Subject: Tracked crawler for next year's range

Hello,

We make radio-controlled toys for a large chain of toy shops, which reviews its range every year. We need a 1/12 scale rock crawler car that runs on tracks, about 100,000 a year. The chain wants a new colour scheme each spring on an otherwise unchanged car. It should look like an open two-seat buggy, with working headlamps.

Ready to run, with its tracks straight, it has to fit a box of 410 x 260 x 215 mm inside and weigh no more than 1.4 kg. Buyers will also fit our existing wheels, so the tracks must come off with a screwdriver. The wheels take a 7 mm hexagon and an M2.5 centre screw.

Children will drive it over stones, kerbs and damp, gritty ground, though not through water. We want 30 mm clear under the axles and 70 mm under the middle of the car. It should climb a 30 degree slope, keep its body upright across one of 30 degrees, and put one track on a 40 mm stone with the other three still on the ground. On a flat floor it should reach 1 m/s and turn round within 1.8 m. It will fall off 100 mm ledges and hit walls at full speed, and must drive on afterwards.

It works with our two-channel 2.4 GHz transmitter, out to 50 m. Our charger is for 7.2 V NiMH packs with an XT30 plug. One charge should give 12 minutes of driving.

EN 71-1 and EN 62115 apply. The battery may only be reached with a tool, and no small piece may come loose when it is opened.

Regards,
Product manager, outdoor toys

**Design reasoning**

**What a slope and a ledge ask for**

At the 1.4 kg limit the car weighs 13.7 N, so a 30 degree climb needs 6.9 N of pull. A fall of 100 mm brings 1.37 J. If rubber, struts and plastic give 8 mm between them, the mean force is about 170 N, and it may all land on one track. I use that 170 N for every piece between track and body, sideways at hub height as well, since a wall at full speed is much the same knock. I aim for 1.25 kg.

**Four pods on two driven axles**

Two long tracks, as on a tank, would be simplest. But the customer's wheels must fit the same hubs, and one corner must rise alone. So each corner gets a triangular pod on a hub, with a wheelbase of 230 mm and pod mid-planes 90 mm from the centre.

One motor in the tub with shafts to both axles would save a motor. Only 52 mm lies between the tub and the front axle box, and a sliding shaft with two joints would have to work in that gap while the axle rises and pitches. I put a 280-size motor in each axle instead, and only wires cross.

The pack is six AA cells, 51 x 87 x 14.5 mm. Laid lengthways it would push the tub's ends out by 18 mm and leave lower links of about 45 mm, sloping at 40 degrees. Laid across, the tub is 62 mm long below its end shelves and the links are 60 mm, at 29 degrees.

Two lower links and one upper link guide each axle. The lower ones run parallel, so the upper one alone holds the axle sideways. A cross rod could do that, but one 80 mm long would drag the axle 2.8 mm sideways over 21 mm of rise. The upper link therefore gets an 8 mm ball and 30% glass in its nylon. The 170 N bends it to about 110 MPa, and near 140 beside its pin, which plain nylon would not stand. Damp, the filled kind breaks at about 115 MPa in a pull, though it bears more in bending, so the link isn't shown to hold. It must grow beside its pin, and the 3 mm pin be worked out too.

The coil struts have 9 mm of stroke, which lets an axle rise about 21 mm or roll 18 degrees. Their springs give 0.33 N/mm and are compressed 16 mm as fitted, so they hold the struts on their stops with 5.2 N, twice what each carries. That keeps the body from leaning on a side slope. The price is a firm ride: a track on the low side carries little load before the opposite strut moves. There is no damper, and no cushion at the end of the stroke.

**From motor to belt**

The motor runs at 14,000 rpm unloaded. Stages of 10:32, 12:34 and 12:36 at module 0.5 give 27.2 to 1, so the hub turns at 515 rpm. I rate each axle at 0.1 N m, with 0.3 N m at peak. At the belt's 25.7 mm radius that is 3.9 N an axle, or 7.8 N together, and about 23 N at peak. The gears alternate: brass, nylon, acetal, nylon. No gear then meshes with its own kind of plastic.

There is no differential, because a lifted track would take all the drive. The rear shaft is 5 mm 42CrMo4. With 170 N at the pod and 27.8 mm from there to the bush's outer face, it sees 170 × 27.8 / 12.3 = 385 MPa, and 391 where it steps down to 4.6 mm. Bright C45, which yields at about 550, would bear that. But the 170 N may also come sideways at the foot of a track. Then the shaft sees 170 × 57 / 12.3 = 790 MPa, and its 4.6 mm ends 170 × 57 / 9.56 = 1,014. So it is drilled, knurled and tapped, then hardened and tempered to yield at about 1,200. It is blackened, as zinc plating can make so hard a steel brittle. A 4 mm shaft would see 1,540 and bend. The same knock rules out nylon for the hexagons on the shaft's ends: they are sleeves of C45, pressed on.

In front, a slotted nylon cup on the shaft drives a cross pin in the ball of a steel stub, on the kingpin line. The knock at the foot of a track puts 170 × 57 / 35.7 = 271 MPa on the stub's 7 mm hexagon. Die-cast zinc yields at about 220, so the stub is turned from C45 and its hexagon milled. With the 170 N upward at the pod, the knuckle's 5 mm trunnions take 170 × 36 / 23.6 = 259 N each, or 38 MPa in bending. That is close to what damp nylon bears. At the foot it puts 170 × 68.8 / 23.6 = 496 N on the lower one, or 73 MPa, so the knuckles are of the upper link's glass-filled nylon.

Each pod has a 14-tooth sprocket above and five pairs of 20.5 mm wheels below, which put 55 mm of belt on the ground. The belt's inner lugs are 7 mm wide and run in the 9.4 mm gap between twin wheels, which keeps it on. The pod rocks 15 degrees each way; a lug in an arc slot stops it there, or drive torque could flip it over. The belt is natural rubber, stretched on, with no tensioner. I estimate that it jumps at about 11 N. That is too close to the 11.7 N an axle can put into one jammed track to say that the belt gives way first. The gears' teeth must then bear a stalled motor, which is still to be worked out.

**Turning tracks that resist**

A turn of 1.8 m needs about 17 degrees of lock by geometry, and I give it 20. The front tracks scrub: 6.1 N on the axle, friction of 0.8 and a mean arm of 39 mm make 0.19 N m. A 180-size motor works through 8:48, a rack and 17 mm arms, 41 to 1 in all, and gives 0.33 N m at stall. Its rating is only 0.13 N m, so it can scrub the tracks round for moments but not push against them for long. A toy's usual centring spring would itself need 0.19 N m to bring the tracks back, so the motor would have to find 0.38 N m, and it can't. A slide potentiometer under the tie rod reports the angle instead, and the controller drives back to the middle. A slip clutch in the large gear lets go at about 0.085 to 0.105 N m, above the motor's 0.066 there, so it slips only under a shock.

**A hundred thousand a year**

At this volume nearly everything is injection moulded, with walls of about 1.8 mm and about one degree of draft. Tub, housings and cage are ABS; knuckles, links and pod frames are nylon; pod wheels and sprockets are acetal. The skid plate is polypropylene. Axle housings part on the shaft's centre line, so that shafts, gears, motor and link balls are laid in one half and shut in by the other. The belt is moulded in the pod's shape.

The yearly colours sit on their own pieces: a formed roof and bonnet and two bent side panels, all 0.6 mm printed PVC, plus two badges. New printing changes no mould.

Motors, potentiometer, switch, gear pins, screws and LEDs are bought. Each motor has its own resettable fuse, as all three stalled draw 7.6 A. Leads are tied at the tub's shelves and hang in loops to the axles.

The axles are built first and joined to the tub by their links. Board and switch go in from above. The body, built aside with seats, cage and lamps, is plugged in, lowered and screwed from below. The pods go on last, one M2.5 screw each, then the battery. Its door hooks in at the rear and keeps its single screw.

**Against the brief**

- Box: met. 370 mm over the cleats, 231 over the hubs, 193 high, in 410 x 260 x 215.
- Mass: 1.25 kg by estimate, to be weighed.
- Clearance: met under the axles, with 35 mm at the skid plate's screw heads against 30. Under the middle there are 79 mm at the door's screw, but the wire loops between the tub and the front axle hang below 60 mm. There the 70 mm is missed, and they could snag. The front leads must enter their axle from above, as the rear one does. Still to be worked out are their way through the front deck past the steering, what holds them there, and loops that stay over 70 mm as the car stands, and off the links as the axle moves.
- Climb: the rated 7.8 N covers the 6.1 N needed at 1.25 kg. Belt drag and grip are to be tested.
- Side slope: I reckon on 35 degrees; to be tested.
- 40 mm stone: the travel is there, 180 × sin 18° = 56 mm. Whether the lightest track still grips is to be tested.
- Speed: 1.35 m/s unloaded, as each turn of the hub moves 14 of the belt's lugs past, about 157 mm. It holds 1 m/s only if load slows the motor by less than a quarter; to be tested.
- Turning: 1.6 m by geometry. With solid axles the tracks will slip, so to be tested.
- Falls and walls: to be tested, the damp upper link with its pin and the knuckles first. The car mostly meets walls head on, with its front tracks, but it must drive on after any fall, so the rear shaft, the stubs, the knuckles and the rear hexagons are made for the full 170 N sideways at the foot of a track. The ABS fork round a knuckle's lower trunnion then sees 496 / (5 × 3.2) = 31 MPa and is to be tested with it. Two cases need sums before release. One front track against a wall puts 170 × 36 / 17 = 360 N on its steering arm's pin and the tie rod. A pod that lands on an end wheel puts 170 × 55 / 11 = 850 N on its stop lug.
- Running time: met at the rated load. 1.2 Ah at 2.9 A is 25 minutes, of the 12 asked for.
- Radio: a 28 mm wire aerial stands inside the plastic cabin; 50 m is to be tested. The customer must say which protocol the transmitter uses, or the radio may not answer it.
- Charger: met, with a 7.2 V pack and an XT30 plug.
- Wheels: the hexagon is 7.0 mm all along, as steel needs no draft, and the sprocket's socket is as straight. A moulded hexagon would be 7.3 at the root, where a deep, straight socket may bind. But the pods' stop lugs reach 4 mm past that root, 9.4 mm from the axis, so this is to be tested on the customer's wheels. The pods themselves come off with one screw each.
- Looks and colours: met, with two seats, two lit lamps and printed skins.
- Grit and damp: to be tested. The housings close on a plain seam with grease inside and no seal, and the tie rod leaves the front one through two open slots. These need a guard against grit.
- EN 71-1 and EN 62115: the door needs a tool and keeps its screw. The rest is to be tested.

The tightest spot is a fully rocked front pod at full lock and full bump, where I estimate 0.3 mm between cleat and lower link. The pod's journal alone has 0.3 mm of play, so they may touch. This stays open: the gap must be worked out with all play and tolerances, and the lock, the rock or the link's width cut back to suit. I will check it on the first mouldings.

The model doesn't yet have the changes asked for above: it still has the low front leads, the slim upper link and the open slots.

design.py (build123d, millimetres) builds the pieces and their assembly, and ends with product, the parts list, where each made piece names the folder of its shop programs. Its other words: bodies: what moves as one, the first standing still; joins: how the copies of a body hold; joints: a tree, each at 0 in the pose drawn; stops: copies that meet at the end of a range; loops: pins that close a linkage; couples: gears, screws, belts and cables; rolls: how it runs on the floor; springs: their two ends; cables: drawn only; order: each copy with the way it comes from, and how far; show: about six seconds of the product at work; along: threaded on before the wire is fixed; yearly: how many are made in a year; spec: the ratings, loads, sizes and flows of such a product; drives: what moves each axis. Part 1 of 4:

FILE: design.py
"""RC tracked rock crawler, 1/12 scale: x forward, y to the left, z up, origin on the floor between the axles."""

import functools
import math

from build123d import *


# ---- Layout
WHEELBASE = 230
POD_Y = 90  # middle plane of a track pod
AXLE_Z = 57
SIDES = {"left": 1, "right": -1}
ENDS = {"front": 1, "rear": -1}

# ---- Moulding practice
WALL = 1.8
DRAFT = 1  # degrees, on walls
FINE = 0.7  # degrees, on ribs, bosses and bores
SHUT_OFF = 3  # degrees, on the edges of windows, where the halves of a mould shut on each other
TIGHT = 0.06  # interference of a press fit in plastic
GLUED = 0.08  # diametral play of a glued seat
SEAT = 2.9  # length of a straight seat, pressed or glued
PLAY = 0.2  # diametral play of a moulded bearing, and of pegs that go in several at once

# ---- Self-tapping screws: 2.6 for the structure, 2 for panels and small parts
SCREW, PILOT, CLEAR, WELL = 2.6, 2.1, 2.9, 5.5
SMALL_SCREW, SMALL_PILOT, SMALL_CLEAR = 2, 1.6, 2.3
BOSS_D, EAR_D, SMALL_BOSS_D = 5.8, 8, 4.6
SPIGOT_D, SPIGOT_H = 4.4, 1.3  # each boss centres in its ear
EAR_SEAT = 3  # from the seam to the screw's head
LEAD_IN = 0.4  # on spigots, kingpins and their bores

# ---- Machine screws, where the owner works them
THREAD, THREAD_PITCH, TAP_DRILL, HUB_SCREW_L, DOOR_SCREW_L = 2.5, 0.45, 2.05, 8, 6  # M2.5
TAP_DEPTH, TAP_HOLE = 7, 8.5
INSERT_D, INSERT_L, RETAINER_D, RETAINER_T = 3.5, 4, 5, 0.4

# ---- Track pod, in its own frame: origin on the hub, x along the car, y up, z outward
SPROCKET_R, SPROCKET_RIM, SPROCKET_W, SPROCKET_TEETH = 25, 21.6, 20, 14
WHEEL_D, WHEEL_IN, WHEEL_WEB, WHEEL_OUT, WHEEL_CAP = 20.5, 4.4, 11.5, 18, 18.8
WHEEL_RIM, WHEEL_HUB_D, WHEEL_WINDOWS = 1.3, 5.4, 6
WHEEL_PIN, WHEEL_PIN_L = 3, 26
IDLER = (55, -17.5)
ROLLER = (27.5, -42.5)
WHEELS = [(-IDLER[0], IDLER[1]), (-ROLLER[0], ROLLER[1]), (0, ROLLER[1]), ROLLER, IDLER]
BELT_W, BELT_WEB, CLEAT_H, CLEAT_ROWS = 42, 1.4, 3.2, 39
BEAD_W, BEAD_H = 1.4, 1.3  # along each edge of the belt, outside the wheels
BELT_STRETCH = 0.7  # the belt is drawn so far inside its wheels: fitted, it is 1.1 percent longer than moulded
BELT_BOWS = (400, 110, 0, 110, 400)  # radii to which the rubber, of Shore A 55, bulges between the wheels
LUGS, LUG_W, LUG_H = 29, 7, 2.6  # the belt's inner lugs: it takes the full pull to stretch them to the sprocket's pitch
CARRIER_Z = 4.2  # half the width of the carrier between the twin wheels
POST, POST_W = (34, -15), 11
BRACKET_Z, BRACKET_T, DISC_D = 20.2, 1.8, 33
POST_SPIGOT_D, POST_SPIGOT_Z = 7.6, 12.5
HEX, HEX_PLAY = 7, 0.15  # across the flats of the hub
HUB_IN, HEX_END, HUB_FLOOR, HUB_OUT = -22.5, -10, -8, 25.5  # stations along the sprocket's hub
INNER_JOURNAL, OUTER_JOURNAL, JOURNAL_Z = 11.4, 9, 18.5
ROCK = 15  # degrees each way
STOP_IN, STOP_OUT, STOP_HALF = 9.4, 12.6, 5.5  # the lug that keeps a pod from flipping: from the hub, and half its height
STOP_ROOT, STOP_TIP = POD_Y - 23.2, POD_Y - JOURNAL_Z

# ---- Suspension, each as (distance from the middle of the car, y, z)
LOWER_BALL = (35.7, 42, 86)  # on the chassis
AXLE_BALL = (88, 42, AXLE_Z)
# As the car stands its struts are fully out; from there an axle rises 21 to 22 mm, or rolls 18 degrees each way
RISE, ROLL, SWAY, WIND_UP = {1: 24, -1: 27}, 21, 6, {1: 17, -1: 22}  # degrees over that travel, front and rear: of an upper link upward, about itself and sideways, and of the axle on its pin
LINK_SWING, TOP_SWING = ((-11, 6), {1: (-3, 26), -1: (-1, 27.5)}), ((-3.2, 1), {1: (-3, 19), -1: (-1, 20)})  # outward and upward, of a lower link and a strut
UPPER_BALL = (46, 0, 109)
UPPER_PIN, REAR_PIN_Z = (88, 0, 96.5), 91  # on the front axle; the rear one lies lower, on the same link
TOP_EYE, FOOT_EYE = (47.5, 39, 129), (99, 39, 75)
BALL_D, NECK_D, THROAT, SOCKET_H = 6.4, 3, 2.4, 4.8
UPPER_BALL_D, UPPER_NECK, UPPER_THROAT = 8, 4.6, 2.8  # an upper link alone holds its axle sideways: it bears 170 N
SOCKET_BACK, SOCKET_FACE, SOCKET_HALF, SOCKET_TOP = 40.2, 53, 6.4, 6.2  # the block round that ball; its top is counted from the ball
LINK_D, LINK_L = 9, math.dist(LOWER_BALL, AXLE_BALL)
UPPER_L, UPPER_W, UPPER_PIN_D, UPPER_PIN_L = math.dist(UPPER_BALL, UPPER_PIN), 9, 3, 20
UPPER_PINS = {1: UPPER_PIN, -1: (UPPER_BALL[0] + math.sqrt(UPPER_L**2 - (UPPER_BALL[2] - REAR_PIN_Z) ** 2), 0, REAR_PIN_Z)}
CHEEK = (UPPER_W / 2 + 0.2, UPPER_PIN_L / 2 + 0.7)  # inner and outer faces of the cheeks in which its pin turns
STRUT_L = math.dist(TOP_EYE, FOOT_EYE)
EYE_D, EYE_W, EYE_BUSH_D, EYE_BUSH_L, EYE_FLANGE, EYE_BOSS_D = 10, 4, 4.4, 5.2, 1.2, 6.6
EYE_FACE = TOP_EYE[1] - EYE_BUSH_L / 2  # y of the bosses that carry the eye bushes
# Stations along a strut from its top eye
CAP_FLOOR, CAP_SCREW, CAP_SEAT, BODY_FLOOR, BODY_END, FOOT_SEAT = 11.5, 14.7, 18.5, 30.7, 38, STRUT_L - 10.5
STRUT_D, STRUT_ROD, ROD_HEAD_D, ROD_HEAD_H, ROD_L, STROKE = 9.4, 3, 4.6, 1.5, 34, 9
FOOT_TOP = BODY_END + STROKE
# 0.33 N/mm and 5.2 N, twice a strut's share of the body: the springs hold the rods' heads on their stops, and so the body upright, on a side slope of 35 degrees
SPRING_D, SPRING_WIRE, SPRING_COILS, SPRING_PRELOAD = 13.6, 0.9, 10, 16

# ---- Drive gearing, in an axle's own frame: origin at its middle. Teeth
MODULE, PRESSURE, BACKLASH = 0.5, math.radians(20), 0.06
PINION, FIRST, SECOND, OUTPUT = 10, (32, 12), (34, 12), 36
SHIFT = 0.3  # plus on pinions, minus on wheels
DRIVE_RATIO = FIRST[0] / PINION * SECOND[0] / FIRST[1] * OUTPUT / SECOND[1]
FIRST_SPAN, SECOND_SPAN, OUTPUT_SPAN = (MODULE * (a + b) / 2 for a, b in ((PINION, FIRST[0]), (FIRST[1], SECOND[0]), (SECOND[1], OUTPUT)))
FIRST_AT = (11.5, 0)
MOTOR_X = FIRST_AT[0] + FIRST_SPAN
SECOND_X = (OUTPUT_SPAN**2 - SECOND_SPAN**2 + FIRST_AT[0] ** 2) / (2 * FIRST_AT[0])
SECOND_AT = {end: (SECOND_X, -end * math.sqrt(OUTPUT_SPAN**2 - SECOND_X**2)) for end in ENDS.values()}  # under the flat front deck it lies below the seam
MOTOR_FACE, GEAR_IN, GEAR_OUT, BULKHEAD = 3, 6.2, 22.6, 3  # along y
GEAR_PIN, GEAR_PIN_L, GEAR_PIN_Y = 2, 20, 4.4
PINION_Y, PINION_L, PINION_BORE = 6.4, 4.5, 1.98
GEAR_PLAY, GATE_STEP = 0.12, 0.8  # of a moulded bore on a steel pin or shaft, and at the end of a gear's hub
GEAR_HUB, SLIM_HUB = (3.95, 3.75), (3.5, 3.32)  # at root and end; the slim one passes the output gear's teeth
FIRST_Y, SECOND_Y, OUTPUT_Y = (7, 10, 14.2), (10.8, 13.8, 22), (15.5, 21.7)  # faces of the toothings; shaft and gears float 0.6 in all
DRIVE_PIN_Y = OUTPUT_Y[0] + 1.2  # the cross pin that stops and turns the output gear
DRIVE_CAN = dict(d=24.2, flats=18.3, body=30.8, cap=6, tabs=3.5, boss=8, boss_h=2, shaft_l=10)  # can size 280
STEER_CAN = dict(d=20.1, flats=15.1, body=32, cap=5, tabs=3, boss=6.1, boss_h=1.6, shaft_l=9)  # can size 180
MOTOR_SHAFT, MOTOR_RPM = 2, 14000
SHAFT_D, SHAFT_TIP_D = 5, 4.6  # the knurls on the thinner ends pass through gear and bushes untouched
FRONT_SHAFT, REAR_SHAFT = (37.2, 46.5), (68, POD_Y + HEX_END)  # where a shaft's thinner end begins and ends
KNURL_L, SHAFT_CHAMFER = 6, 0.4  # at each end of a shaft
BUSH_D, BUSH_L, BUSH_FLANGE_D, BUSH_FLANGE = 8, 7.4, 11, 2.1
MIDDLE_BUSH = 31  # steadies the long rear shaft beside its gear

# ---- Front axle housing
FRONT_BOX = (-32, 36, 36)  # rear face, front face, half width
FLARE, DECK_CORNER = (9, 39.5), 28.5  # the sides flare from this x to this y; the deck's front corners are cut off from so far out
DECK, LEDGE, SUMP = 12, 6.8, -18
BLOCK, BLOCK_Y, BLOCK_TOP = (-21, 2.5), (25.5, 35), 21.5  # the blocks that carry the struts' feet
BLOCK_POST, POST_TOP = (-9.2, 30.3), 27.5
RAMP, RAMP_TOP = (0.5, 8), 19  # between the blocks and the steering cover: x of its head and its foot
DECK_PAD = (12, 29, 29, 6)  # on the left of the deck: its ends, its y and its width
CORNER_SCREWS, BACK_SCREWS = ([(x, s * y) for s in (1, -1)] for x, y in ((32, 35), (-34.7, 29)))
FRONT_SCREWS = CORNER_SCREWS + BACK_SCREWS
SKID_SCREWS = [(26, s * 14) for s in (1, -1)]
WIRE_PITCH, WIRE_PINCH, SENSE_PITCH, SENSE_PINCH = 1.4, 1, 1.05, 0.75  # the seams pinch a motor's two wires and the potentiometer's three

# ---- Rear axle housing
REAR_END, TUBE_R, BARREL_R, FLANGE_T, FOOT_BOSS_R = 61.5, 10.5, 14.8, 2.2, 4.3
HOOD, HOOD_Y, HOOD_TOP, HOOD_KNEE, BELLY = (-15, 25), (-37, 31), 22, 13, -12.5  # the gearbox between the tubes
DRUM_R, DRUM_Y = 18.5, (23, 33, 42)  # on its left: where the drum begins and ends, and where its cone meets the tube
TOWER, TOWER_TOP = (0, 12), 24.5
CROWN_Y, CROWN_HALF, CROWN_BACK, CROWN_R, CROWN_RIB_PITCH = 6.3, (15, 9), -24, 18, 4.7  # the dummy differential cover
STUD_X, STUD_D, STUD_PITCH, STUDS = -4, 4.2, 10.2, 5
AXLE_POST, AXLE_POST_D, AXLE_POST_TOP = (8.5, 57.5), 7, 19  # ahead of each tube, at the end of a web
CROWN_SCREWS, SOCKET_SCREWS, TUBE_SCREWS = [(-21.5, 23.5), (-18.5, -22)], [(16.5, s * 42) for s in (1, -1)], [(-6.2, s * 51) for s in (1, -1)]
REAR_SCREWS, TUBE_SEAT = CROWN_SCREWS + SOCKET_SCREWS, 2.5
MOUNT_X, MOUNT_HALF, CAP_T = (16, 35.5), 12.5, 2.2  # the rear link's mount, and the cap that shuts its pin in
CAP_SCREWS = [(21.8, s * 8.2) for s in (1, -1)]
CLAMP_AT, CLAMP_PITCH, CLAMP_W, CLAMP_T = (6, -27, 24), 10, 5, 2  # holds the rear motor's lead
LEAD_HOLE_Y = -32.8  # where that lead enters the hood

# ---- Steering
KINGPIN_Y, KINGPIN_D, KNUCKLE_Z, FORK_Z = 54, 5, 10, 13.4
LOCK, ARM, ARM_PIN, YOKE = 20, 17, 4, 5.5
ROD_TRAVEL = ARM * math.sin(math.radians(LOCK))
ROD_Z, ROD_W = (3.7, 6.7), 6
STEER_Y = -7  # middle of the steering box
STEER_PINION, STEER_GEAR, STEER_SHIFT = 8, (48, 10), 0.5
STEER_MOTOR = (-19.2, DECK + MODULE * (STEER_PINION + STEER_GEAR[0]) / 2)  # x of its face, z of its axis
STEER_GEAR_X, STEER_PIN_X, STEER_PIN_L = (-25, -22, -14.3, -12.5), -27, 16
# At stall the motor gives 13 mN m: 0.066 N m at the wheel and, through 41 to 1, 0.33 at the kingpins. The tracks scrub round with 0.19
CLUTCH_HEX, CLUTCH_GRIP, CLUTCH_BAR, CLUTCH_R = 5, 0.05, 2.2, 9.7  # the bars give 120 N/mm, and let the hexagon slip at 0.085 to 0.105 N m
RACK_Z, RACK_TEETH = DECK - MODULE * (STEER_GEAR[1] / 2 + SHIFT), 11
POT, POT_LEVER, POT_TRAVEL, POT_AT = (9, 30, 5.5), (2, 4, 5), 15, (-ARM, 17, 1.2)  # the slide potentiometer under the tie rod, and the middle of its top
POT_PINS, POT_PIN_L = [(-2.5, -13.5), (2.5, -13.5), (-2.5, 13.5)], 3.5
COVER = (FRONT_BOX[0], 19, 14.8, 35.5)  # rear face, front face, half width, top
COVER_SCREWS = [(-27, STEER_Y - 17.5), (-27, STEER_Y + 21.8), (24.5, STEER_Y - 17.2), (27, STEER_Y + 17.2)]
PLINTH = (34, 24.5)  # front face and top of the cover's low nose
COVER_SEAM = DECK + 6.5
CUP_D, CUP_RIM, CUP_SLOT, CROSS_PIN_L, HEAD_D = 12.8, 3, 2.25, 12, 8.5
STUB_D, STUB_NECK, COLLAR_Z, BEARING_Z = 8.6, 5.4, 5.2, (6.3, 13.1)

# ---- Chassis, in the car's frame
FLOOR_Z, TUB_SEAM, TUB_TOP, CABIN_TOP = 81, LOWER_BALL[2], 106, 135
TUB_X, TUB_Y, CABIN_X, CABIN_Y, FLANGE_Y = 31, 47, 41, 44, 50  # half sizes
CABIN_R, CABIN_EDGE = 3.4, 1.8  # the cabin floor's upright corners, and its top edge
TUB_RAIL, TUB_RIBS, CABIN_RIBS = 1, (5.5, 23), (12, 20)  # the rail under a badge stands so far out; the ribs on the end faces lie so far from the middle
TOWER_X, TOWER_Y, TOWER_R, SHELF_Y = 51.5, 30.5, 4.2, 36  # the cabin floor's ends, and the tub's shelves under them
FLOOR_SCREWS = [(e * 33.9, s * 31) for e in (1, -1) for s in (1, -1)]
CABIN_SCREWS = [(e * (TOWER_X - TOWER_R), s * (TOWER_Y - TOWER_R)) for e in (1, -1) for s in (1, -1)]
PACK, PACK_X = (51, 87, 14.5), 2.7  # six AA cells side by side
PLUG, PLUG_PITCH, PLUG_X, PACK_LEAD = (5.2, 20, 10.2), 5, -26, 34  # an XT30 pair behind the pack, and the y at which its lead rises
DOOR_T, DOOR_TAB, DOOR_SCREW, DOOR_BOSS_D = 1.6, 1.6, (35.2, 0), 7.2
HATCH, DOOR_LAP = (-26.8, 28.5, 43.8), (0.9, 1.3)  # rear edge, front edge, half width; the door laps over the front and the sides
HOOK_Y, HOOK_W, DOOR_LUG = 39.5, 5, 14
BAY_FLOOR = FLOOR_Z + DOOR_T
BAY_ROOF, BAY_LEDGE = BAY_FLOOR + PACK[2] + 0.3, BAY_FLOOR + DOOR_T
BOARD, BOARD_Z, BOARD_T = (50, 60), 103.4, 1.6
BOARD_HOLES = [(e * 21.5, s * 26.5) for e in (1, -1) for s in (1, -1)]
# The board's sockets: x and y of pin 1, the step in y to pin 2, and their height; JST VH, XH and PH
SOCKETS = {"battery": (-19, 18, -3.96, 9), "switch": (-20.5, 6, -2, 6), "rear motor": (-20.3, -11.5, -2.5, 7), "front motor": (20.3, -16.5, 2.5, 7),
           "steering": (20.3, -4.25, 2.5, 7), "right lamp": (20.5, 5, 2, 6), "left lamp": (20.5, 12.5, 2, 6), "potentiometer": (15.2, 13, -2, 6)}
PACK_WIRE, MOTOR_WIRE, LAMP_WIRE, WIRE_BEND = 1.5, 1.2, 0.9, 3.3  # over the insulation; bends in diameters
TIE_HEAD, PAIR_D, LOOM_D = 4.7, WIRE_PITCH + MOTOR_WIRE, WIRE_PITCH * math.sqrt(2) + MOTOR_WIRE  # a cable tie round two wires, or four
AERIAL, AERIAL_L, AERIAL_CORE = (15.5, 24), 28, 0.4  # a quarter wave of insulated wire at 2.4 GHz
SWITCH_AT, SWITCH, SWITCH_LEVER, SWITCH_TRAVEL, SWITCH_PITCH = (-38.5, 14.5), (12.7, 6.9, 8), (4, 3, 4), 4, 4.7
LEAD_HOLES, LAMP_HOLE = [(42, -13), (-42, -13), (42, 13)], (44, -14)
PLUG_WINDOW, LAMP_HOLE_D = (6.4, 8.2), 7.8  # these pass a JST XH and a JST PH plug
BADGE, BADGE_Z, BADGE_T = (52, 16.5), 96.7, 0.3
SEAT_X, SEAT_Y, SEAT_SCREWS = -49.5, 26.5, (19, 33)  # the screws' places ahead of the seat's back

# ---- Cage: nodes of a side as (x, z); cage_y gives their distance from the middle
TUBE, THIN_TUBE, CAGE_PEG, CAGE_SOCKET, PEG_PLAY = 4, 3.2, 2.3, 3.4, 0.12
LUG_DEPTH, LUG_DRAFT = 5.2, 0.6  # roof frame, bonnet frame and rear deck are screwed to lugs on the cage's sides
CAGE_Y, WAIST, ROOF_Z, SILL = 55, 154, 188.2, 113.5
FRONT_KNEE, REAR_KNEE, RAIL_END, TAIL = 33, -46, 108, -131
A_FOOT, A_TOP, B_TOP, C_FOOT, C_TOP, ROOF_END = 27.5, 0, -58, -90, -87, -93
ROOF_Y, ROOF_END_Y, RAIL_END_Y, TAIL_Y, NOSE_EYE_Y = 44, 38, 37.5, 34, 25.5
DOOR_DIP, WEB_X, WEB_TOP, ARCH_R = (-2, 138.5), 53, 140, 5.5
SUBFRAME_X, BRACE_TOPS, BRACE_FEET, LOOP_X = 80, (98.5, 87.5), (139.3, 135.5), 113  # under the nose: a post, two braces, and the loop at its front corner
CAGE_SCREWS = [(20, 125), (-30, 125)]
GATE_PAD = SILL - THIN_TUBE / 2 - 0.2  # under the sill, behind the panel
CAGE_FOOT = CABIN_Y - (CAGE_SCREWS[0][1] - EAR_D / 2 - TUB_TOP) * math.tan(math.radians(DRAFT))
PANEL_T, PANEL_GAP, PANEL_BEND, PANEL_HOLE, PANEL_PILOT = 0.6, 2.3, 6, 3, 5.3
PANEL = [(56, 153.4, 2), (27.7, 153.6, 3), (DOOR_DIP[0], 140, 1.5), (-42, 153, 3), (-98, 152.7, 1.5), (-96, 145, 1.5), (-84, 143, 10), (-70, 136.5, 10), (-52.5, 111.5, 2), (31, 111.5, 2)]
PANEL_SCREWS = [(50, 149.3), (29, 145), (29, 119.8), (-39.5, 148.4), (-38.5, 120.4), (-90.5, 149.8)]
ROOF_BARS, ROOF_SCREW_Y = (-6, B_TOP, -91.5), (38, 38, 32.5)
ROOF_RIM, ROOF_LEDGE, ROOF_CROWN = 1, 2.8, 5.2  # above the roof rails' middle
SCREEN_BARS, SCREEN_APEX, SCREEN_V, SCREEN_PILLAR = (1.2, 36), 3.6, 27, 44  # down the A pillars, and across
TRAY_BARS, TRAY_FRONT, TRAY_WALL, TRAY_T = (4, 24), 33, 8.5, 1.4
DECK_BARS, DECK_T, DECK_SCREW = (-54.5, -128.5), 1.6, (-61, 149.3)  # that screw lies behind the side panel
BUMPER_AT, BUMPER_BARS = (-122.5, 30), (138, 132)

# ---- Nose, in a frame on the front rails: origin between their knees, pitched down
NOSE_Z, NOSE_PITCH = 152.3, 3.3
BONNET_BARS, BONNET_SCREW_Y = (2.5, 66.5), (46.5, 33)
BONNET_RIM, BONNET_LEDGE, BONNET_CROWN = 3.8, 7.4, 11.4
GUARD_BACK, GUARD_FRONT, GUARD_BOSS_Y = 84, 101, 18.6
GUARD_BAR, GUARD_HOOP, GUARD_WING = (90.7, 21.3, -18.1), (103, 15, 9), (88.7, 40, 7.5)
NOSE_EYE_D, NOSE_EYE_W = 5.2, 3.2
LAMP_AT, LAMP_D, LAMP_L, LENS_D, LENS_T, LAMP_FOOT_T, LED_D = (99.6, 9.6, -7.3), 16.4, 14.6, 14, 1.5, 1.8, 5


# ---------------------------------------------------------------- sketches and features

def polar(radius, degrees, at=(0, 0)):
    return at[0] + radius * math.cos(math.radians(degrees)), at[1] + radius * math.sin(math.radians(degrees))


def lean(height, draft=DRAFT):
    """How far a drafted wall moves over a height."""
    return abs(height) * math.tan(math.radians(draft))


def mirrored(half):
    """A closed run of points from the half on +y, given from front to back."""
    return [*half, *[(p[0], -p[1], *p[2:]) for p in reversed(half) if p[1]]]


def outline(points, radius=0):
    """A sketch through the points, its corners rounded; a third number gives a corner its own radius."""
    if sum(a[0] * b[1] - a[1] * b[0] for a, b in zip(points, [*points[1:], points[0]])) < 0:
        points = points[::-1]
    corners, edges = [], []
    for before, here, after in zip([points[-1], *points], points, [*points[1:], points[0]]):
        p, r = Vector(*here[:2]), here[2] if len(here) > 2 else radius
        u, v = (Vector(*before[:2]) - p).normalized(), (Vector(*after[:2]) - p).normalized()
        half = math.radians(u.get_angle(v)) / 2
        reach = r / math.tan(half)
        corners.append((p + u * reach, p + (u + v).normalized() * (r / math.sin(half) - r), p + v * reach) if r else (p,))
    for corner, following in zip(corners, [*corners[1:], corners[0]]):
        if len(corner) == 3:
            edges.append(Edge.make_three_point_arc(*corner))
        if (following[0] - corner[-1]).length > 1e-6:
            edges.append(Edge.make_line(corner[-1], following[0]))
    return Face(Wire(edges))


def shrunk(points, by):
    """The run of points moved inward, with corner radii to match."""
    turn = math.copysign(1, sum(a[0] * b[1] - a[1] * b[0] for a, b in zip(points, [*points[1:], points[0]])))
    moved = []
    for before, here, after in zip([points[-1], *points], points, [*points[1:], points[0]]):
        p = Vector(*here[:2])
        u, v = (p - Vector(*before[:2])).normalized(), (Vector(*after[:2]) - p).normalized()
        q = p + Vector(-u.Y - v.Y, u.X + v.X) * (turn * by / (1 + u.dot(v)))
        convex = math.copysign(1, u.cross(v).Z * turn)
        moved.append((q.X, q.Y, *[max(r - by * convex, 0.5) if r else 0 for r in here[2:]]))
    return moved


def rect(x0, x1, y0, y1, radius=0, inset=0):
    (x0, x1), (y0, y1) = sorted((x0, x1)), sorted((y0, y1))
    x0, x1, y0, y1 = x0 + inset, x1 - inset, y0 + inset, y1 - inset
    return outline([(x0, y0), (x1, y0), (x1, y1), (x0, y1)], max(radius - inset, 0.6) if radius else 0)


def centred(half_x, half_y, radius=0, inset=0):
    return rect(-half_x, half_x, -half_y, half_y, radius, inset)


def disc(d, at=(0, 0)):
    return Face(Wire.make_circle(d / 2, Plane((at[0], at[1], 0))))


def hexagon(flats, turn=0):
    return outline([polar(flats / math.sqrt(3), turn + 60 * k) for k in range(6)])


def belted(circles, bows=()):
    """The sketch inside a band round circles (x, y, r), given anticlockwise; bows are the radii of its free runs, 0 where one is taut."""
    runs = []
    for (x0, y0, r0), (x1, y1, r1), bow in zip(circles, [*circles[1:], circles[0]], bows or [0] * len(circles)):
        heading, span = math.degrees(math.atan2(y1 - y0, x1 - x0)), math.hypot(x1 - x0, y1 - y0)
        if bow:
            a, b = bow - r0, bow - r1
            centre = polar(a, heading + math.degrees(math.acos((a * a + span * span - b * b) / (2 * a * span))), (x0, y0))
            off, on = (math.degrees(math.atan2(y - centre[1], x - centre[0])) for x, y in ((x0, y0), (x1, y1)))
            runs.append((off, on, Edge.make_three_point_arc(*(polar(bow, off + (on - off) % 360 * f, centre) for f in (0, 0.5, 1)))))
        else:
            off = heading - math.degrees(math.acos((r0 - r1) / span))
            runs.append((off, off, Edge.make_line(polar(r0, off, (x0, y0)), polar(r1, off, (x1, y1)))))
    edges = []
    for (x, y, r), (_, on, _), (off, _, run) in zip(circles, [runs[-1], *runs], runs):
        edges += [Edge.make_three_point_arc(*(polar(r, on + (off - on) % 360 * f, (x, y)) for f in (0, 0.5, 1))), run]
    return Face(Wire(edges))


def drawn(sketch, z0, z1, draft=DRAFT, edge=0):
    """The sketch drawn from z0 to z1, narrowing by the draft; edge rounds its far end."""
    solid = Solid.extrude_taper(sketch, (0, 0, abs(z1 - z0)), draft) if draft else Solid.extrude(sketch, (0, 0, abs(z1 - z0)))
    if edge:
        solid = solid.fillet(edge, solid.faces().sort_by(Axis.Z)[-1].edges())
    return (solid if z1 > z0 else solid.mirror(Plane.XY)).translate((0, 0, z0))


def sideways(sketch, y0, y1):
    """A sketch in (x, z) drawn straight from y0 to y1."""
    return Solid.extrude(Plane.XZ.offset(-y0) * sketch, (0, y1 - y0, 0))


def lengthways(sketch, x0, x1):
    """A sketch in (y, z) drawn straight from x0 to x1."""
    return Solid.extrude(Plane.YZ.offset(x0) * sketch, (x1 - x0, 0, 0))


def hump(sketch, y0, y1, side):
    """A sketch in (x, z) drawn from y0 to y1 above (side 1) or below the seam at z = 0, with drafted ends."""
    return (sideways(sketch, y0 - 1, y1 + 1) & drawn(rect(-90, 90, y0, y1), 0, side * 60)).solid()


def rod(start, end, d, tip=None):
    """A cylinder, or a cone that ends at diameter tip."""
    way = Vector(end) - Vector(start)
    plane = Plane(start, z_dir=way)
    return Solid.make_cone(d / 2, tip / 2, way.length, plane) if tip else Solid.make_cylinder(d / 2, way.length, plane)


def peg(start, end, d, draft=FINE):
    return rod(start, end, d, d - 2 * lean((Vector(end) - Vector(start)).length, draft))


def ball(at, d, pole=(0, 0, 1)):
    return Solid.make_sphere(d / 2, Plane(at, z_dir=pole))


def turned(profile, radius=0):
    """A profile in (r, z) revolved about z."""
    return Solid.revolve(Plane.XZ * outline(profile, radius), 360, Axis.Z)


def cut(tools):
    add(tools, mode=Mode.SUBTRACT)


def pad(sketch, z0, z1, draft=DRAFT, edge=0):
    add(drawn(sketch, z0, z1, draft, edge))


def pocket(sketch, z0, z1, draft=DRAFT, edge=0):
    cut(drawn(sketch, z0, z1, draft, edge))


def posts(points, d, z0, z1, draft=FINE):
    """Round pins at the points, from z0 to z1."""
    return [peg((x, y, z0), (x, y, z1), d, draft) if draft else rod((x, y, z0), (x, y, z1), d) for x, y in points]


def waisted(start, end, d):
    """A bore that is d wide in the middle, drawn by a core pin from each end."""
    start, end = Vector(start), Vector(end)
    middle = (start + end) / 2
    return [rod(mouth, middle, d + 2 * lean((mouth - middle).length, FINE), d) for mouth in (start, end)]


def press_bore(mouth, bottom, d, fit=-TIGHT):
    """A straight blind bore with a lead-in, for a pin of diameter d."""
    depth, r = (Vector(bottom) - Vector(mouth)).length, (d + fit) / 2
    return Plane(mouth, z_dir=Vector(bottom) - Vector(mouth)) * turned([(0, 0), (r + 0.3, 0), (r, 0.3), (r, depth), (0, depth)])


def stud(foot, tip, d):
    """A straight pin with a lead-in at its tip."""
    length, r = (Vector(tip) - Vector(foot)).length, d / 2
    return Plane(foot, z_dir=Vector(tip) - Vector(foot)) * turned([(0, 0), (r, 0), (r, length - LEAD_IN), (r - LEAD_IN, length), (0, length)])


def spigots(points, seam, side):
    """Across a seam, on bosses that stand on that side of it."""
    return [stud((x, y, seam + side), (x, y, seam - side * SPIGOT_H), SPIGOT_D) for x, y in points]


def tapped_hole(z):
    """For a hub's screw, down the axis from a face at z."""
    r, bore = THREAD / 2, TAP_DRILL / 2
    return turned([(0, z), (r, z), (r, z - TAP_DEPTH), (bore, z - TAP_DEPTH), (bore, z - TAP_HOLE), (0, z - TAP_HOLE - 0.6 * bore)])


def screw_bosses(points, seam, side, height=7.5, skin=1.2):
    """Bosses that stand on one side of a seam, each with a spigot across it and a pilot hole."""
    add(posts(points, BOSS_D, seam, seam + side * height) + spigots(points, seam, side))
    cut(posts(points, PILOT, seam - side * SPIGOT_H, seam + side * (height - skin)))


def screw_ears(points, seam, side, height=5):
    """The ears for those bosses, on the other side of the seam."""
    add(posts(points, EAR_D, seam, seam + side * height))
    ear_holes(points, seam, side, height)


def ear_holes(points, seam, side, height):
    """A recess, a clearance hole and a well for the head."""
    cut(ear_recesses(points, seam, side) + posts(points, CLEAR, seam, seam + side * height, 0) + posts(points, WELL, seam + side * height, seam + side * EAR_SEAT))


def ear_recesses(points, seam, side):
    return posts(points, SPIGOT_D + PLAY, seam - side, seam + side * (SPIGOT_H + 0.2), 0)


def socket_room(at, way, side, reach, depth=0, d=BALL_D, half=THROAT):
    """Half a socket for a link's ball and the throat by which the link leaves along x: right through the lug, or only depth deep."""
    x, y, z = at
    flare = half + 0.4 * (reach - 2.2)
    throat = outline([(x + way * 0.6, y - half), (x + way * 2.2, y - half), (x + way * reach, y - flare), (x + way * reach, y + flare), (x + way * 2.2, y + half), (x + way * 0.6, y + half)])
    return [ball(at, d + PLAY), drawn(throat, z - side * 0.1, z + side * depth) if depth else drawn(throat, z + side * (SOCKET_H + 0.1), z - side * 0.1)]


def bars(runs, pole=(0, 0, 1)):
    """Round bars, each run a diameter and its points, with a ball at each bend and end."""
    knots = {}
    for d, *points in runs:
        for point in points:
            knots[tuple(point)] = max(d, knots.get(tuple(point), 0))
    add([ball(point, d + 0.2, pole) for point, d in knots.items()] + [rod(a, b, d) for d, *points in runs for a, b in zip(points, points[1:])])


def tip_diameter(teeth, shift):
    """Pinions are topped, so that their teeth keep a land."""
    return MODULE * (teeth + 2 + 2 * shift - 0.6 * max(shift, 0))


def gear_sketch(teeth, shift):
    """Involute teeth of 20 degrees, one of them on +x."""
    pitch = MODULE * teeth / 2
    base, tip, root = pitch * math.cos(PRESSURE), tip_diameter(teeth, shift) / 2, pitch - MODULE * (1.25 - shift)
    thick = MODULE * (math.pi / 2 + 2 * shift * math.tan(PRESSURE)) - BACKLASH

    def half(r):
        roll = math.acos(min(base / r, 1))
        return math.degrees(thick / 2 / pitch + math.tan(PRESSURE) - PRESSURE - math.tan(roll) + roll)

    start = max(base, root)
    flank, edges = (start, (start + tip) / 2, tip), []
    for k in range(teeth):
        mid, step = 360 * k / teeth, 360 / teeth
        for way in (-1, 1):
            edges.append(Edge.make_three_point_arc(*(polar(r, mid + way * half(r)) for r in flank)))
            if root < base:
                edges.append(Edge.make_line(polar(root, mid + way * half(base)), polar(base, mid + way * half(base))))
        edges.append(Edge.make_line(polar(tip, mid - half(tip)), polar(tip, mid + half(tip))))
        edges.append(Edge.make_line(polar(root, mid + half(start)), polar(root, mid + step - half(start))))
    face = Face(Wire(edges))
    return face if face.normal_at().Z > 0 else -face


def meshing(angle, teeth, toward, mate):
    """The angle of a tooth of the mate, which lies in direction toward from a gear with a tooth at angle."""
    return toward + 180 + 180 / mate - (angle - toward) * teeth / mate


# ---------------------------------------------------------------- track pod

def belt_line(offset=0):
    """The belt's inner face, or a line so far outside it."""
    out = offset - BELT_STRETCH
    return belted([(0, 0, SPROCKET_R + out), *[(x, y, WHEEL_D / 2 + out) for x, y in WHEELS if x]], [bow and bow + out for bow in BELT_BOWS])


BELT_TOP = SPROCKET_R - BELT_STRETCH  # of its inner face


def along_belt(offset, count, start):
    """Places that are evenly spaced along the belt's middle line, so far from its inner face: x across it, y outward, z along it."""
    wire = belt_line(BELT_WEB / 2).outer_wire()
    first = wire.param_at_point((0, BELT_TOP + BELT_WEB / 2, 0))
    places = []
    for k in range(count):
        share = (first + (k + start) / count) % 1
        point, way = wire.position_at(share), wire.tangent_at(share)
        outward = Vector(way.Y, -way.X)
        outward *= math.copysign(1, outward.dot(point - Vector(0, IDLER[1])))
        places.append(Plane(point + outward * (offset - BELT_WEB / 2), x_dir=(0, 0, 1), z_dir=Vector(0, 0, 1).cross(outward)).location)
    return places


def cleat(studs, pitch=3.1):
    """A cross bar with a row of studs."""
    half = studs * pitch / 2
    crest = [(-half + pitch * (k + f), CLEAT_H - drop) for k in range(studs) for f, drop in ((0, 1.1), (0.3, 0), (0.7, 0))]
    return drawn(outline([(-half, -0.5), *crest, (half, CLEAT_H - 1.1), (half, -0.5)]), -1.3, 1.3, 0)


def make_track_belt():
    """A thin band with a bead along each edge, three kinds of cleat rows in turn and a row of lugs inside."""
    # Its corners run off the wheels against 1.7 N (3 N/mm2 x 16 mm4 x the sum of their squared curvatures), and give that back; the sprocket pulls with up to 5.8 N
    # It is moulded in the pod's shape, not as a round ring
    horn = drawn(outline([(-3.6, -0.7), (-3.6, CLEAT_H), (-2.2, CLEAT_H), (-1, 1.4), (1, 1.4), (2.2, CLEAT_H), (3.6, CLEAT_H), (3.6, -0.7)]), -1.1, 1.1, 0)
    horns = [Pos(s * 17, -0.15) * Rot(0, s * 28, 0) * horn for s in (-1, 1)]
    rows = [[Pos(s * 10.6) * cleat(5) for s in (-1, 1)], [Pos(s * 7) * cleat(3, 2.6) for s in (-1, 1)] + horns, [cleat(6)] + horns]
    ridge = drawn(rect(-BELT_W / 2 + 0.4, BELT_W / 2 - 0.4, -0.3, 0.4), -0.5, 0.5, 0)
    lug = Rot(0, 90, 0) * drawn(outline([(-2.4, 0.6), (2.4, 0.6), (1.5, -LUG_H), (-1.5, -LUG_H)]), -LUG_W / 2, LUG_W / 2, 0)
    with BuildPart() as belt:
        pad(belt_line(BELT_WEB), -BELT_W / 2, BELT_W / 2, 0)
        pocket(belt_line(-BEAD_H), -BELT_W, BELT_W, 0)
        pocket(belt_line(), BEAD_W - BELT_W / 2, BELT_W / 2 - BEAD_W, 0)
        tread = [row[0].fuse(ridge, *row[1:]) for row in rows]
        add([place * tread[k % 3] for k, place in enumerate(along_belt(BELT_WEB, CLEAT_ROWS, 0))] + [place * lug for place in along_belt(0, LUGS, 0.5)], clean=False)
    return belt.part


def hub_well():
    return peg((0, 0, HUB_OUT), (0, 0, HUB_FLOOR), WELL + 0.3, 0.6)


def make_sprocket():
    """A drum with paddles on a long hub, which has a hexagon socket inboard and the two journals of the pod's frame."""
    half = SPROCKET_W / 2
    with BuildPart() as sprocket:
        add(turned([(0, HUB_IN), (INNER_JOURNAL / 2 - 0.4, HUB_IN), (INNER_JOURNAL / 2 - 0.05, HUB_IN + 0.4), (INNER_JOURNAL / 2, -JOURNAL_Z), (6.4, -JOURNAL_Z), (6.65, -0.9),
                    (SPROCKET_RIM - 1.4, -0.9), (SPROCKET_RIM - 1.25, -half), (SPROCKET_RIM - 0.15, -half), (SPROCKET_RIM, 0), (SPROCKET_RIM - 0.15, half),
                    (SPROCKET_RIM - 1.25, half), (SPROCKET_RIM - 1.4, 0.9), (5.7, 0.9), (5.45, JOURNAL_Z), (OUTER_JOURNAL / 2, JOURNAL_Z), (OUTER_JOURNAL / 2, 21.2), (0, 21.2)]))
        pad(hexagon(7.6, 30), 21, HUB_OUT)
        paddle = rect(SPROCKET_RIM - 0.6, SPROCKET_R - 0.02, -0.9, 0.9)
        add([Rot(0, 0, 90 + 360 * k / SPROCKET_TEETH) * drawn(paddle, 0, way * half, FINE) for k in range(SPROCKET_TEETH) for way in (-1, 1)])
        pocket(hexagon(HEX + HEX_PLAY), HUB_IN, HEX_END, 0)  # straight, as the hexagon is
        cut([rod((0, 0, HUB_IN), (0, 0, HUB_IN + 0.6), 9.4, 7.8), rod((0, 0, HEX_END - 1), (0, 0, 0), CLEAR), hub_well()])
    return sprocket.part


def make_pod_wheel():
    """One of a pair: a deep dish with six windows in its web, and a long capped hub that is pressed on the pin."""
    r, hub, face, back = WHEEL_D / 2, WHEEL_HUB_D / 2, WHEEL_WEB + 0.7, WHEEL_WEB - 0.7
    inner = r - WHEEL_RIM
    with BuildPart() as wheel:
        add(turned([(0, WHEEL_CAP), (hub - 0.1, WHEEL_CAP, 0.4), (hub, face, 0.5), (inner, face), (inner + 0.1, WHEEL_OUT, 0.3), (r - 0.08, WHEEL_OUT, 0.4), (r, WHEEL_WEB),
                    (r - 0.08, WHEEL_IN + 0.3, 0.4), (inner + 0.1, WHEEL_IN + 0.3), (inner, back), (hub + 0.4, back, 0.5), (hub + 0.3, WHEEL_IN), (0, WHEEL_IN)]))
        cut([press_bore((0, 0, WHEEL_IN), (0, 0, WHEEL_PIN_L / 2), WHEEL_PIN), peg((0, 0, WHEEL_PIN_L / 2 - 1), (0, 0, WHEEL_CAP - 1.5), 2.4)])
        window = outline(mirrored([(r, 2.8, 0), (4.4, 1.5, 1.8)])) & disc(2 * inner - 0.1)
        cut([Rot(0, 0, 90 + 360 * k / WHEEL_WINDOWS) * drawn(window.face(), WHEEL_WEB + way, WHEEL_WEB, 2) for k in range(WHEEL_WINDOWS) for way in (1, -1)])
    return wheel.part


def carrier_line():
    """The boat-shaped carrier of the five wheel pins."""
    half = [(14, -28, 2), (POST[0] - 2, -19.5, 0), (POST[0] - 2, POST[1] + 5, 0), (46, POST[1] + 5, 3), (IDLER[0] + 7.5, IDLER[1] + 0.5, 4.5), (ROLLER[0] + 2.5, ROLLER[1] - 5.5, 5)]
    return [*half, *[(-x, y, r) for x, y, r in reversed(half)]]


def bracket_line(out=0):
    """The two sloping arms from the hub disc to the posts."""
    x, low, high = POST[0] - POST_W / 2 + 0.6, POST[1] - 4.5, POST[1] + 3.6
    return outline(shrunk([(-x, low), (-10, -8.5), (10, -8.5), (x, low), (x, high), (12, 2.5), (-12, 2.5), (-x, high)], -out))


def post_body(side):
    """A square post; its face toward the hub leans the other way, so that the core draws it."""
    (x0, x1), (y0, y1) = ((middle - POST_W / 2, middle + POST_W / 2) for middle in POST)
    top = BRACKET_Z + BRACKET_T + 0.5
    k = lean(top, FINE)
    front = outline([(side * x, z) for x, z in ((x0, 0), (x1, 0), (x1 - k, top), (x0 - k, top))])
    return (sideways(front, y0 - 1, y1 + 1) & lengthways(outline([(y0, 0), (y1, 0), (y1 - k, top), (y0 + k, top)]), -50, 50)).solid()


def pod_frame(journal):
    """What the two halves of a pod's frame share: carrier, posts, bracket and the bearing of the hub."""
    top = BRACKET_Z + BRACKET_T
    pad(outline(carrier_line()), 0, CARRIER_Z - 0.6)
    hollow = drawn(outline(shrunk(carrier_line(), 1.4)), 0, CARRIER_Z - 2.1).cut(*[drawn(rect(s * 27, s * 41, -23, -8), -1, 5, 0) for s in (-1, 1)])
    cut(hollow)
    rim = (outline(carrier_line()) - outline(shrunk(carrier_line(), 1.4))) & rect(-26, 26, -31, POST[1])  # along the carrier's upper edge
    pad(rim.face(), CARRIER_Z - 1, CARRIER_Z + 0.8, 0)
    add(posts(WHEELS, 6.2, CARRIER_Z - 1.5, 0) + posts(WHEELS, 6.2, CARRIER_Z - 1.5, CARRIER_Z) + [post_body(s) for s in (-1, 1)])
    add([drawn(bracket_line(), BRACKET_Z, top, 0), drawn(disc(DISC_D), BRACKET_Z, top + 0.8, 0, 0.5), drawn(disc(journal + 7), top, JOURNAL_Z + 0.3)])
    cut(posts(WHEELS, WHEEL_PIN + PLAY + 0.06, 0, CARRIER_Z) + [peg((0, 0, JOURNAL_Z), (0, 0, top + 1), journal + PLAY + 0.1)])


POSTS = [(s * POST[0], POST[1]) for s in (-1, 1)]


def make_outer_pod_frame():
    top = BRACKET_Z + BRACKET_T
    with BuildPart() as frame:
        pod_frame(OUTER_JOURNAL)
        pocket(disc(DISC_D - 2), top + 1, top, 0)
        pad(disc(28.5), top - 0.5, top + 2.4, 10)  # the notched boss of the hub disc
        cut([Rot(0, 0, 45 * k) * drawn(rect(9.9, 18, -2.2, 2.2, 2.1) & disc(DISC_D - 3), top + 3, top + 0.01, 0) for k in range(8)])
        pocket(disc(14), top + 3, top - 1.2, 5)
        for x, y in POSTS:
            pocket(rect(x - 4.3, x + 4.3, y - 4.3, y + 4.3), top + 1, top - 0.5, 0)
            pocket(rect(x - 4.05, x + 4.05, y - 4.05, y + 4.05, 1), 0, top - 2, FINE)
        add(posts(POSTS, 5.2, top - 1.5, POST_SPIGOT_Z))
        cut(posts(POSTS, PILOT, POST_SPIGOT_Z, top - 2))
    return frame.part


def stop_slot():
    """The arc in which the lug rides; its ends lie flat on the lug."""
    inner, outer, half = STOP_IN - 0.3, math.hypot(STOP_OUT, STOP_HALF) + 0.1, STOP_HALF + 0.05
    arcs = [[polar(r, s * (ROCK + math.degrees(math.asin(half / r)))) for s in (-1, 0, 1)] for r in (inner, outer)]
    return Face(Wire([*[Edge.make_three_point_arc(*points) for points in arcs], *[Edge.make_line(arcs[0][k], arcs[1][k]) for k in (0, 2)]]))


def post_wells():
    return posts(POSTS, WELL + 0.5, BRACKET_Z + BRACKET_T + 0.5, 2 - POST_SPIGOT_Z)

def make_inner_pod_frame():
    top = BRACKET_Z + BRACKET_T
    with BuildPart() as frame:
        pod_frame(INNER_JOURNAL)
        pocket(disc(DISC_D - 2), top + 1, top, 0)
        cut([Rot(0, 0, turn) * drawn(stop_slot(), JOURNAL_Z, top + 1, 0) for turn in (0, 180)])
        add(posts(POSTS, POST_SPIGOT_D + 0.3, 0, -POST_SPIGOT_Z))
        cut(post_wells() + posts(POSTS, CLEAR, 0, -POST_SPIGOT_Z - 1, 0))
    return frame.part


# ---------------------------------------------------------------- bought parts

def make_screw(d, length, point=0.8):
    """Pan-head screw with a cross recess; a self-tapping one has a point, so many diameters long."""
    with BuildPart() as screw:
        add(turned([(0, -length), ((1 - point) * d / 2, -length), (d / 2, point * d - length), (d / 2, 0), (0.95 * d, 0), (0.95 * d, 0.48 * d), (0.64 * d, 0.83 * d), (0, 0.83 * d)]))
        cut([Rot(0, 0, turn) * drawn(rect(-0.5 * d, 0.5 * d, -0.1 * d, 0.1 * d), d, 0.3 * d, 0) for turn in (0, 90)])
    return screw.part


def make_machine_screw(length):
    """ISO 7045 M2.5"""
    r = THREAD / 2
    with BuildPart() as screw:
        add(turned([(0, -length), (r - 0.3, -length), (r, 0.3 - length), (r, 0), (THREAD, 0), (THREAD, 0.9), (1.45, 2.1), (0, 2.1)]))
        cut([Rot(0, 0, turn) * drawn(rect(-r, r, -0.25, 0.25), THREAD, 0.75, 0) for turn in (0, 90)])
    return screw.part


def threaded_ring(d, length):
    with BuildPart() as ring:
        pad(disc(d), 0, -length, 0)
        pocket(disc(THREAD), 0, -length, 0)
    return ring.part


def make_door_insert():
    """Heat-set brass insert, M2.5 x 4."""
    return threaded_ring(INSERT_D, INSERT_L)


def make_screw_retainer():
    """Grips the thread of the door's screw, so that this stays with the door."""
    return threaded_ring(RETAINER_D, RETAINER_T)


def make_dowel(d, length):
    """ISO 2338."""
    with BuildPart() as pin:
        Cylinder(d / 2, length, align=(Align.CENTER, Align.CENTER, Align.MIN))
        chamfer(pin.edges().filter_by(GeomType.CIRCLE), d / 10)
    return pin.part


def make_motor(d, flats, body, cap, tabs, boss, boss_h, **_):
    """The can of a small brushed motor: its face on z = 0, its flats toward y."""
    with BuildPart() as motor:
        for inset, z0, z1 in ((0, cap - body, 0), (1, -body, cap - body)):
            pad((disc(d - inset) & rect(-d, d, (inset - flats) / 2, (flats - inset) / 2)).face(), z0, z1, 0, 0.9 * (1 - inset))
        add([rod((0, 0, 0), (0, 0, boss_h), boss), rod((0, 0, -body), (0, 0, -body - tabs / 2), boss)])
        add([drawn(rect(s * d / 3 - 0.2, s * d / 3 + 0.2, -d / 20, d / 20), -body, -body - tabs, 0) for s in (-1, 1)])  # terminals
        cut(rod((0, 0, -boss_h - 1), (0, 0, boss_h), MOTOR_SHAFT + 0.04))
    return motor.part


def make_rotor(boss_h, shaft_l, **_):
    with BuildPart() as shaft:
        add(rod((0, 0, -boss_h - 0.9), (0, 0, shaft_l), MOTOR_SHAFT))
        chamfer(shaft.edges().group_by(Axis.Z)[-1], 0.2)
    return shaft.part


def make_coil(d, wire, length):
    with BuildPart() as coil:
        add(turned([(d / 2 - wire, 0), (d / 2, 0), (d / 2, length), (d / 2 - wire, length)]))
    return coil.part


# ---------------------------------------------------------------- drive train; each piece lies along its own z

def pinion(teeth, shift):
    with BuildPart() as gear:
        pad(gear_sketch(teeth, shift), 0, PINION_L, 0)
        cut([rod((0, 0, 0), (0, 0, PINION_L), PINION_BORE), rod((0, 0, 0), (0, 0, 0.3), MOTOR_SHAFT + 0.5, MOTOR_SHAFT - 0.1)])
    return gear.part


def make_drive_pinion():
    return pinion(PINION, SHIFT)


def make_steering_pinion():
    return pinion(STEER_PINION, STEER_SHIFT)


def gear_bore(ends):
    """Straight, so that the gear keeps its centre distance; a step in the hub's second end keeps the gate's scar off the housing."""
    return [rod((0, 0, ends[0]), (0, 0, ends[1]), GEAR_PIN + GEAR_PLAY), drawn(rect(0.4, 3, -3, 3), ends[1], gate_level(ends), 0)]


def gate_level(ends):
    return ends[1] - math.copysign(GATE_STEP, ends[1] - ends[0])


def compound_gear(teeth, faces, pinion_hub, ends):
    """A wheel and its pinion on one hub, running on a 2 mm pin."""
    rim = MODULE * teeth[0] / 2 - 2.2
    with BuildPart() as gear:
        pad(gear_sketch(teeth[0], -SHIFT), faces[0], faces[1], 0)
        cut(turned([(3.4, faces[0]), (3.5, faces[0] + 1.3), (rim - 0.1, faces[0] + 1.3), (rim, faces[0])]))
        pad(gear_sketch(teeth[1], SHIFT), faces[1], faces[2], 0)
        add([rod((0, 0, faces[0]), (0, 0, GEAR_IN), *GEAR_HUB), rod((0, 0, faces[2]), (0, 0, GEAR_OUT), *pinion_hub)])
        cut(gear_bore(ends))
    return gear.part


def make_first_gear():
    return compound_gear(FIRST, FIRST_Y, SLIM_HUB, (GEAR_OUT, GEAR_IN))


def make_second_gear():
    return compound_gear(SECOND, SECOND_Y, GEAR_HUB, (GEAR_IN, GEAR_OUT))


def make_steering_gear():
    """The slip clutch: two spring bars grip the rack pinion's hexagon, and two spokes centre on its corners."""
    (z0, z1), jaw = STEER_GEAR_X[:2], CLUTCH_HEX / 2 - CLUTCH_GRIP
    with BuildPart() as gear:
        pad(gear_sketch(STEER_GEAR[0], -STEER_SHIFT), z0, z1, 0)
        reach = math.sqrt(CLUTCH_R**2 - jaw**2)
        slots = [rect(-reach, reach, s * (jaw - 0.9), s * jaw) for s in (1, -1)]
        windows = [(rect(-CLUTCH_R - 1, CLUTCH_R + 1, s * (jaw + CLUTCH_BAR), s * (CLUTCH_R + 1)) & disc(2 * CLUTCH_R)).face() for s in (1, -1)]
        rooms = [room.fillet_2d(radius, room.vertices()) for kind, radius in ((slots, 0.4), (windows, 0.8)) for room in kind]
        cut([drawn(room, z0, z1, 0) for room in (*rooms, (rect(-4, 4, -jaw, jaw) & disc(CLUTCH_HEX / math.cos(math.pi / 6) + 0.06)).face())])
    return gear.part


def make_rack_pinion():
    start, shoulder, face, end = STEER_GEAR_X
    with BuildPart() as gear:
        pad(hexagon(CLUTCH_HEX), shoulder, start, 0, 0.3)
        pad(disc(6.8), shoulder, shoulder + 0.9, 0)
        pad(gear_sketch(STEER_GEAR[1], SHIFT), shoulder + 0.9, face, 0)
        add(rod((0, 0, face), (0, 0, end), *GEAR_HUB))
        cut(gear_bore((start, end)))
    return gear.part


def make_output_gear():
    """Pressed along its shaft until the slot in its face sits on the cross pin."""
    (z0, z1), r, floor = OUTPUT_Y, (SHAFT_D - TIGHT) / 2, DRIVE_PIN_Y + GEAR_PIN / 2
    with BuildPart() as gear:
        pad(gear_sketch(OUTPUT, -SHIFT), z0, z1, 0)
        cut(turned([(4.2, z1), (4.3, floor + 1.4), (6.7, floor + 1.4), (6.8, z1)]))
        cut(turned([(0, z0), (r + 0.5, z0), (r + 0.15, z0 + LEAD_IN), (r + 0.12, floor), (r, floor + 0.5), (r, floor + 0.5 + SEAT), (r + 0.2, z1), (0, z1)]))
        pocket(centred(CROSS_PIN_L / 2 + 0.4, GEAR_PIN / 2 + 0.08, 0.6), z0, floor)
    return gear.part


def both_ends(half):
    return [(r, -z) for r, z in reversed(half)] + half


def pointed(d, end):
    return [(d / 2, end - SHAFT_CHAMFER), (d / 2 - SHAFT_CHAMFER, end), (0, end)]


def axle_shaft(step, end, tapped):
    """Its thinner ends are knurled, and the rear one's are tapped for the hubs' screws."""
    with BuildPart() as shaft:
        add(turned(both_ends([(SHAFT_D / 2, step - LEAD_IN), (SHAFT_TIP_D / 2, step), *pointed(SHAFT_TIP_D, end)])))
        cut([rod((-SHAFT_D, 0, DRIVE_PIN_Y), (SHAFT_D, 0, DRIVE_PIN_Y), GEAR_PIN), *[Rot(turn, 0, 0) * tapped_hole(end) for turn in (0, 180) if tapped]])
    return shaft.part


def make_front_shaft():
    return axle_shaft(*FRONT_SHAFT, False)


def make_rear_shaft():
    return axle_shaft(*REAR_SHAFT, True)


def make_wheel_pin():
    """Knurled at both ends."""
    with BuildPart() as pin:
        add(turned(both_ends(pointed(WHEEL_PIN, WHEEL_PIN_L / 2))))
    return pin.part


def make_axle_bush():
    r, flange, end = BUSH_D / 2, BUSH_FLANGE / 2, BUSH_L / 2
    with BuildPart() as bush:
        add(turned([(0, -end), (r, -end), (r, -flange), (BUSH_FLANGE_D / 2, -flange), (BUSH_FLANGE_D / 2, flange), (r, flange), (r, end), (0, end)]))
        cut(waisted((0, 0, -end), (0, 0, end), SHAFT_D + GEAR_PLAY))
    return bush.part


def tip_seat(mouth, end):
    """The bore for a shaft's knurled end, as (r, z): drafted up to a straight seat."""
    r = (SHAFT_TIP_D - TIGHT) / 2
    return [(r + lean(end - SEAT - mouth, 0.6), mouth), (r, end - SEAT), (r, end), (0, end)]


def hub_hexagon(z0, z1):
    """The hexagon that a pod or a wheel goes on."""
    pad(hexagon(HEX), z0, z1, 0, 0.3)


DRIVER_Y = REAR_END - 3 + BUSH_L / 2 + 0.2


def make_hex_driver():
    """A steel sleeve, pressed on flush with the shaft's end; the sprocket and its screw shut it in."""
    shoulder, (step, tip), r, seat = POD_Y + HUB_IN - 0.3, REAR_SHAFT, SHAFT_D / 2 + 0.02, SHAFT_TIP_D / 2 - 0.005
    with BuildPart() as driver:
        add(rod((0, 0, DRIVER_Y), (0, 0, shoulder), 9.4))
        hub_hexagon(shoulder, tip)
        cut(turned([(0, DRIVER_Y), (r + 0.4, DRIVER_Y), (r, DRIVER_Y + LEAD_IN), (r, step - 0.3), (seat, step + 0.2), (seat, tip), (0, tip)]))
    return driver.part


CUP_Z = FRONT_BOX[2] - 3 + BUSH_L / 2 + 0.2 - KINGPIN_Y


def cup_slots():
    return drawn(rect(-CUP_D / 2 - 1, CUP_D / 2 + 1, -CUP_SLOT / 2, CUP_SLOT / 2, 0, -lean(CUP_RIM, FINE)), CUP_RIM, -3.5, FINE)


def make_drive_cup():
    """Origin on the kingpin line. It centres the stub's ball, and its two slots drive the ball's cross pin."""
    r, bore = CUP_D / 2, (HEAD_D + PLAY) / 2
    with BuildPart() as cup:
        add(turned([(0, CUP_Z), (4.15, CUP_Z), (4.3, -7), (r - lean(CUP_RIM + 4, SHUT_OFF), -4.6), (r, CUP_RIM - 0.6), (r - 0.6, CUP_RIM), (bore + 0.55, CUP_RIM), (bore + 0.05, CUP_RIM - 0.5),
                    (bore - 0.03, -3.6), (3.2, -4.6), (0, -4.6)]))
        cut([cup_slots(), turned([(0, CUP_Z), (SHAFT_TIP_D / 2 + LEAD_IN, CUP_Z), *tip_seat(CUP_Z + LEAD_IN, FRONT_SHAFT[1] - KINGPIN_Y)])])
    return cup.part


STUB_TIP = POD_Y + HEX_END - KINGPIN_Y


def stub_blank():
    """Origin on the kingpin line, in the middle of its ball. Its journal tapers with the knuckle's bore."""
    shoulder = BEARING_Z[1] + 0.2
    with BuildPart() as stub:
        add(ball((0, 0, 0), HEAD_D).split(Plane.XY.offset(-2.8)))
        add(turned([(0, 0), (STUB_NECK / 2, 0), (STUB_NECK / 2, COLLAR_Z), (5.2, COLLAR_Z), (5.2, BEARING_Z[0] - 0.2), (STUB_D / 2, BEARING_Z[0] - 0.2), (STUB_D / 2 - 0.1, shoulder), (0, shoulder)]))
        hub_hexagon(shoulder, STUB_TIP)
    return stub.part


def make_stub_axle():
    with BuildPart() as stub:
        add(stub_blank())
        cut([tapped_hole(STUB_TIP), rod((-HEAD_D, 0, 0), (HEAD_D, 0, 0), GEAR_PIN)])
    return stub.part


def yoke_window():
    """The room for the drive cup between the yoke's two arms."""
    return drawn(centred(YOKE + 1.5, ROD_Z[1] + 0.9), -3.3, BEARING_Z[0], SHUT_OFF)
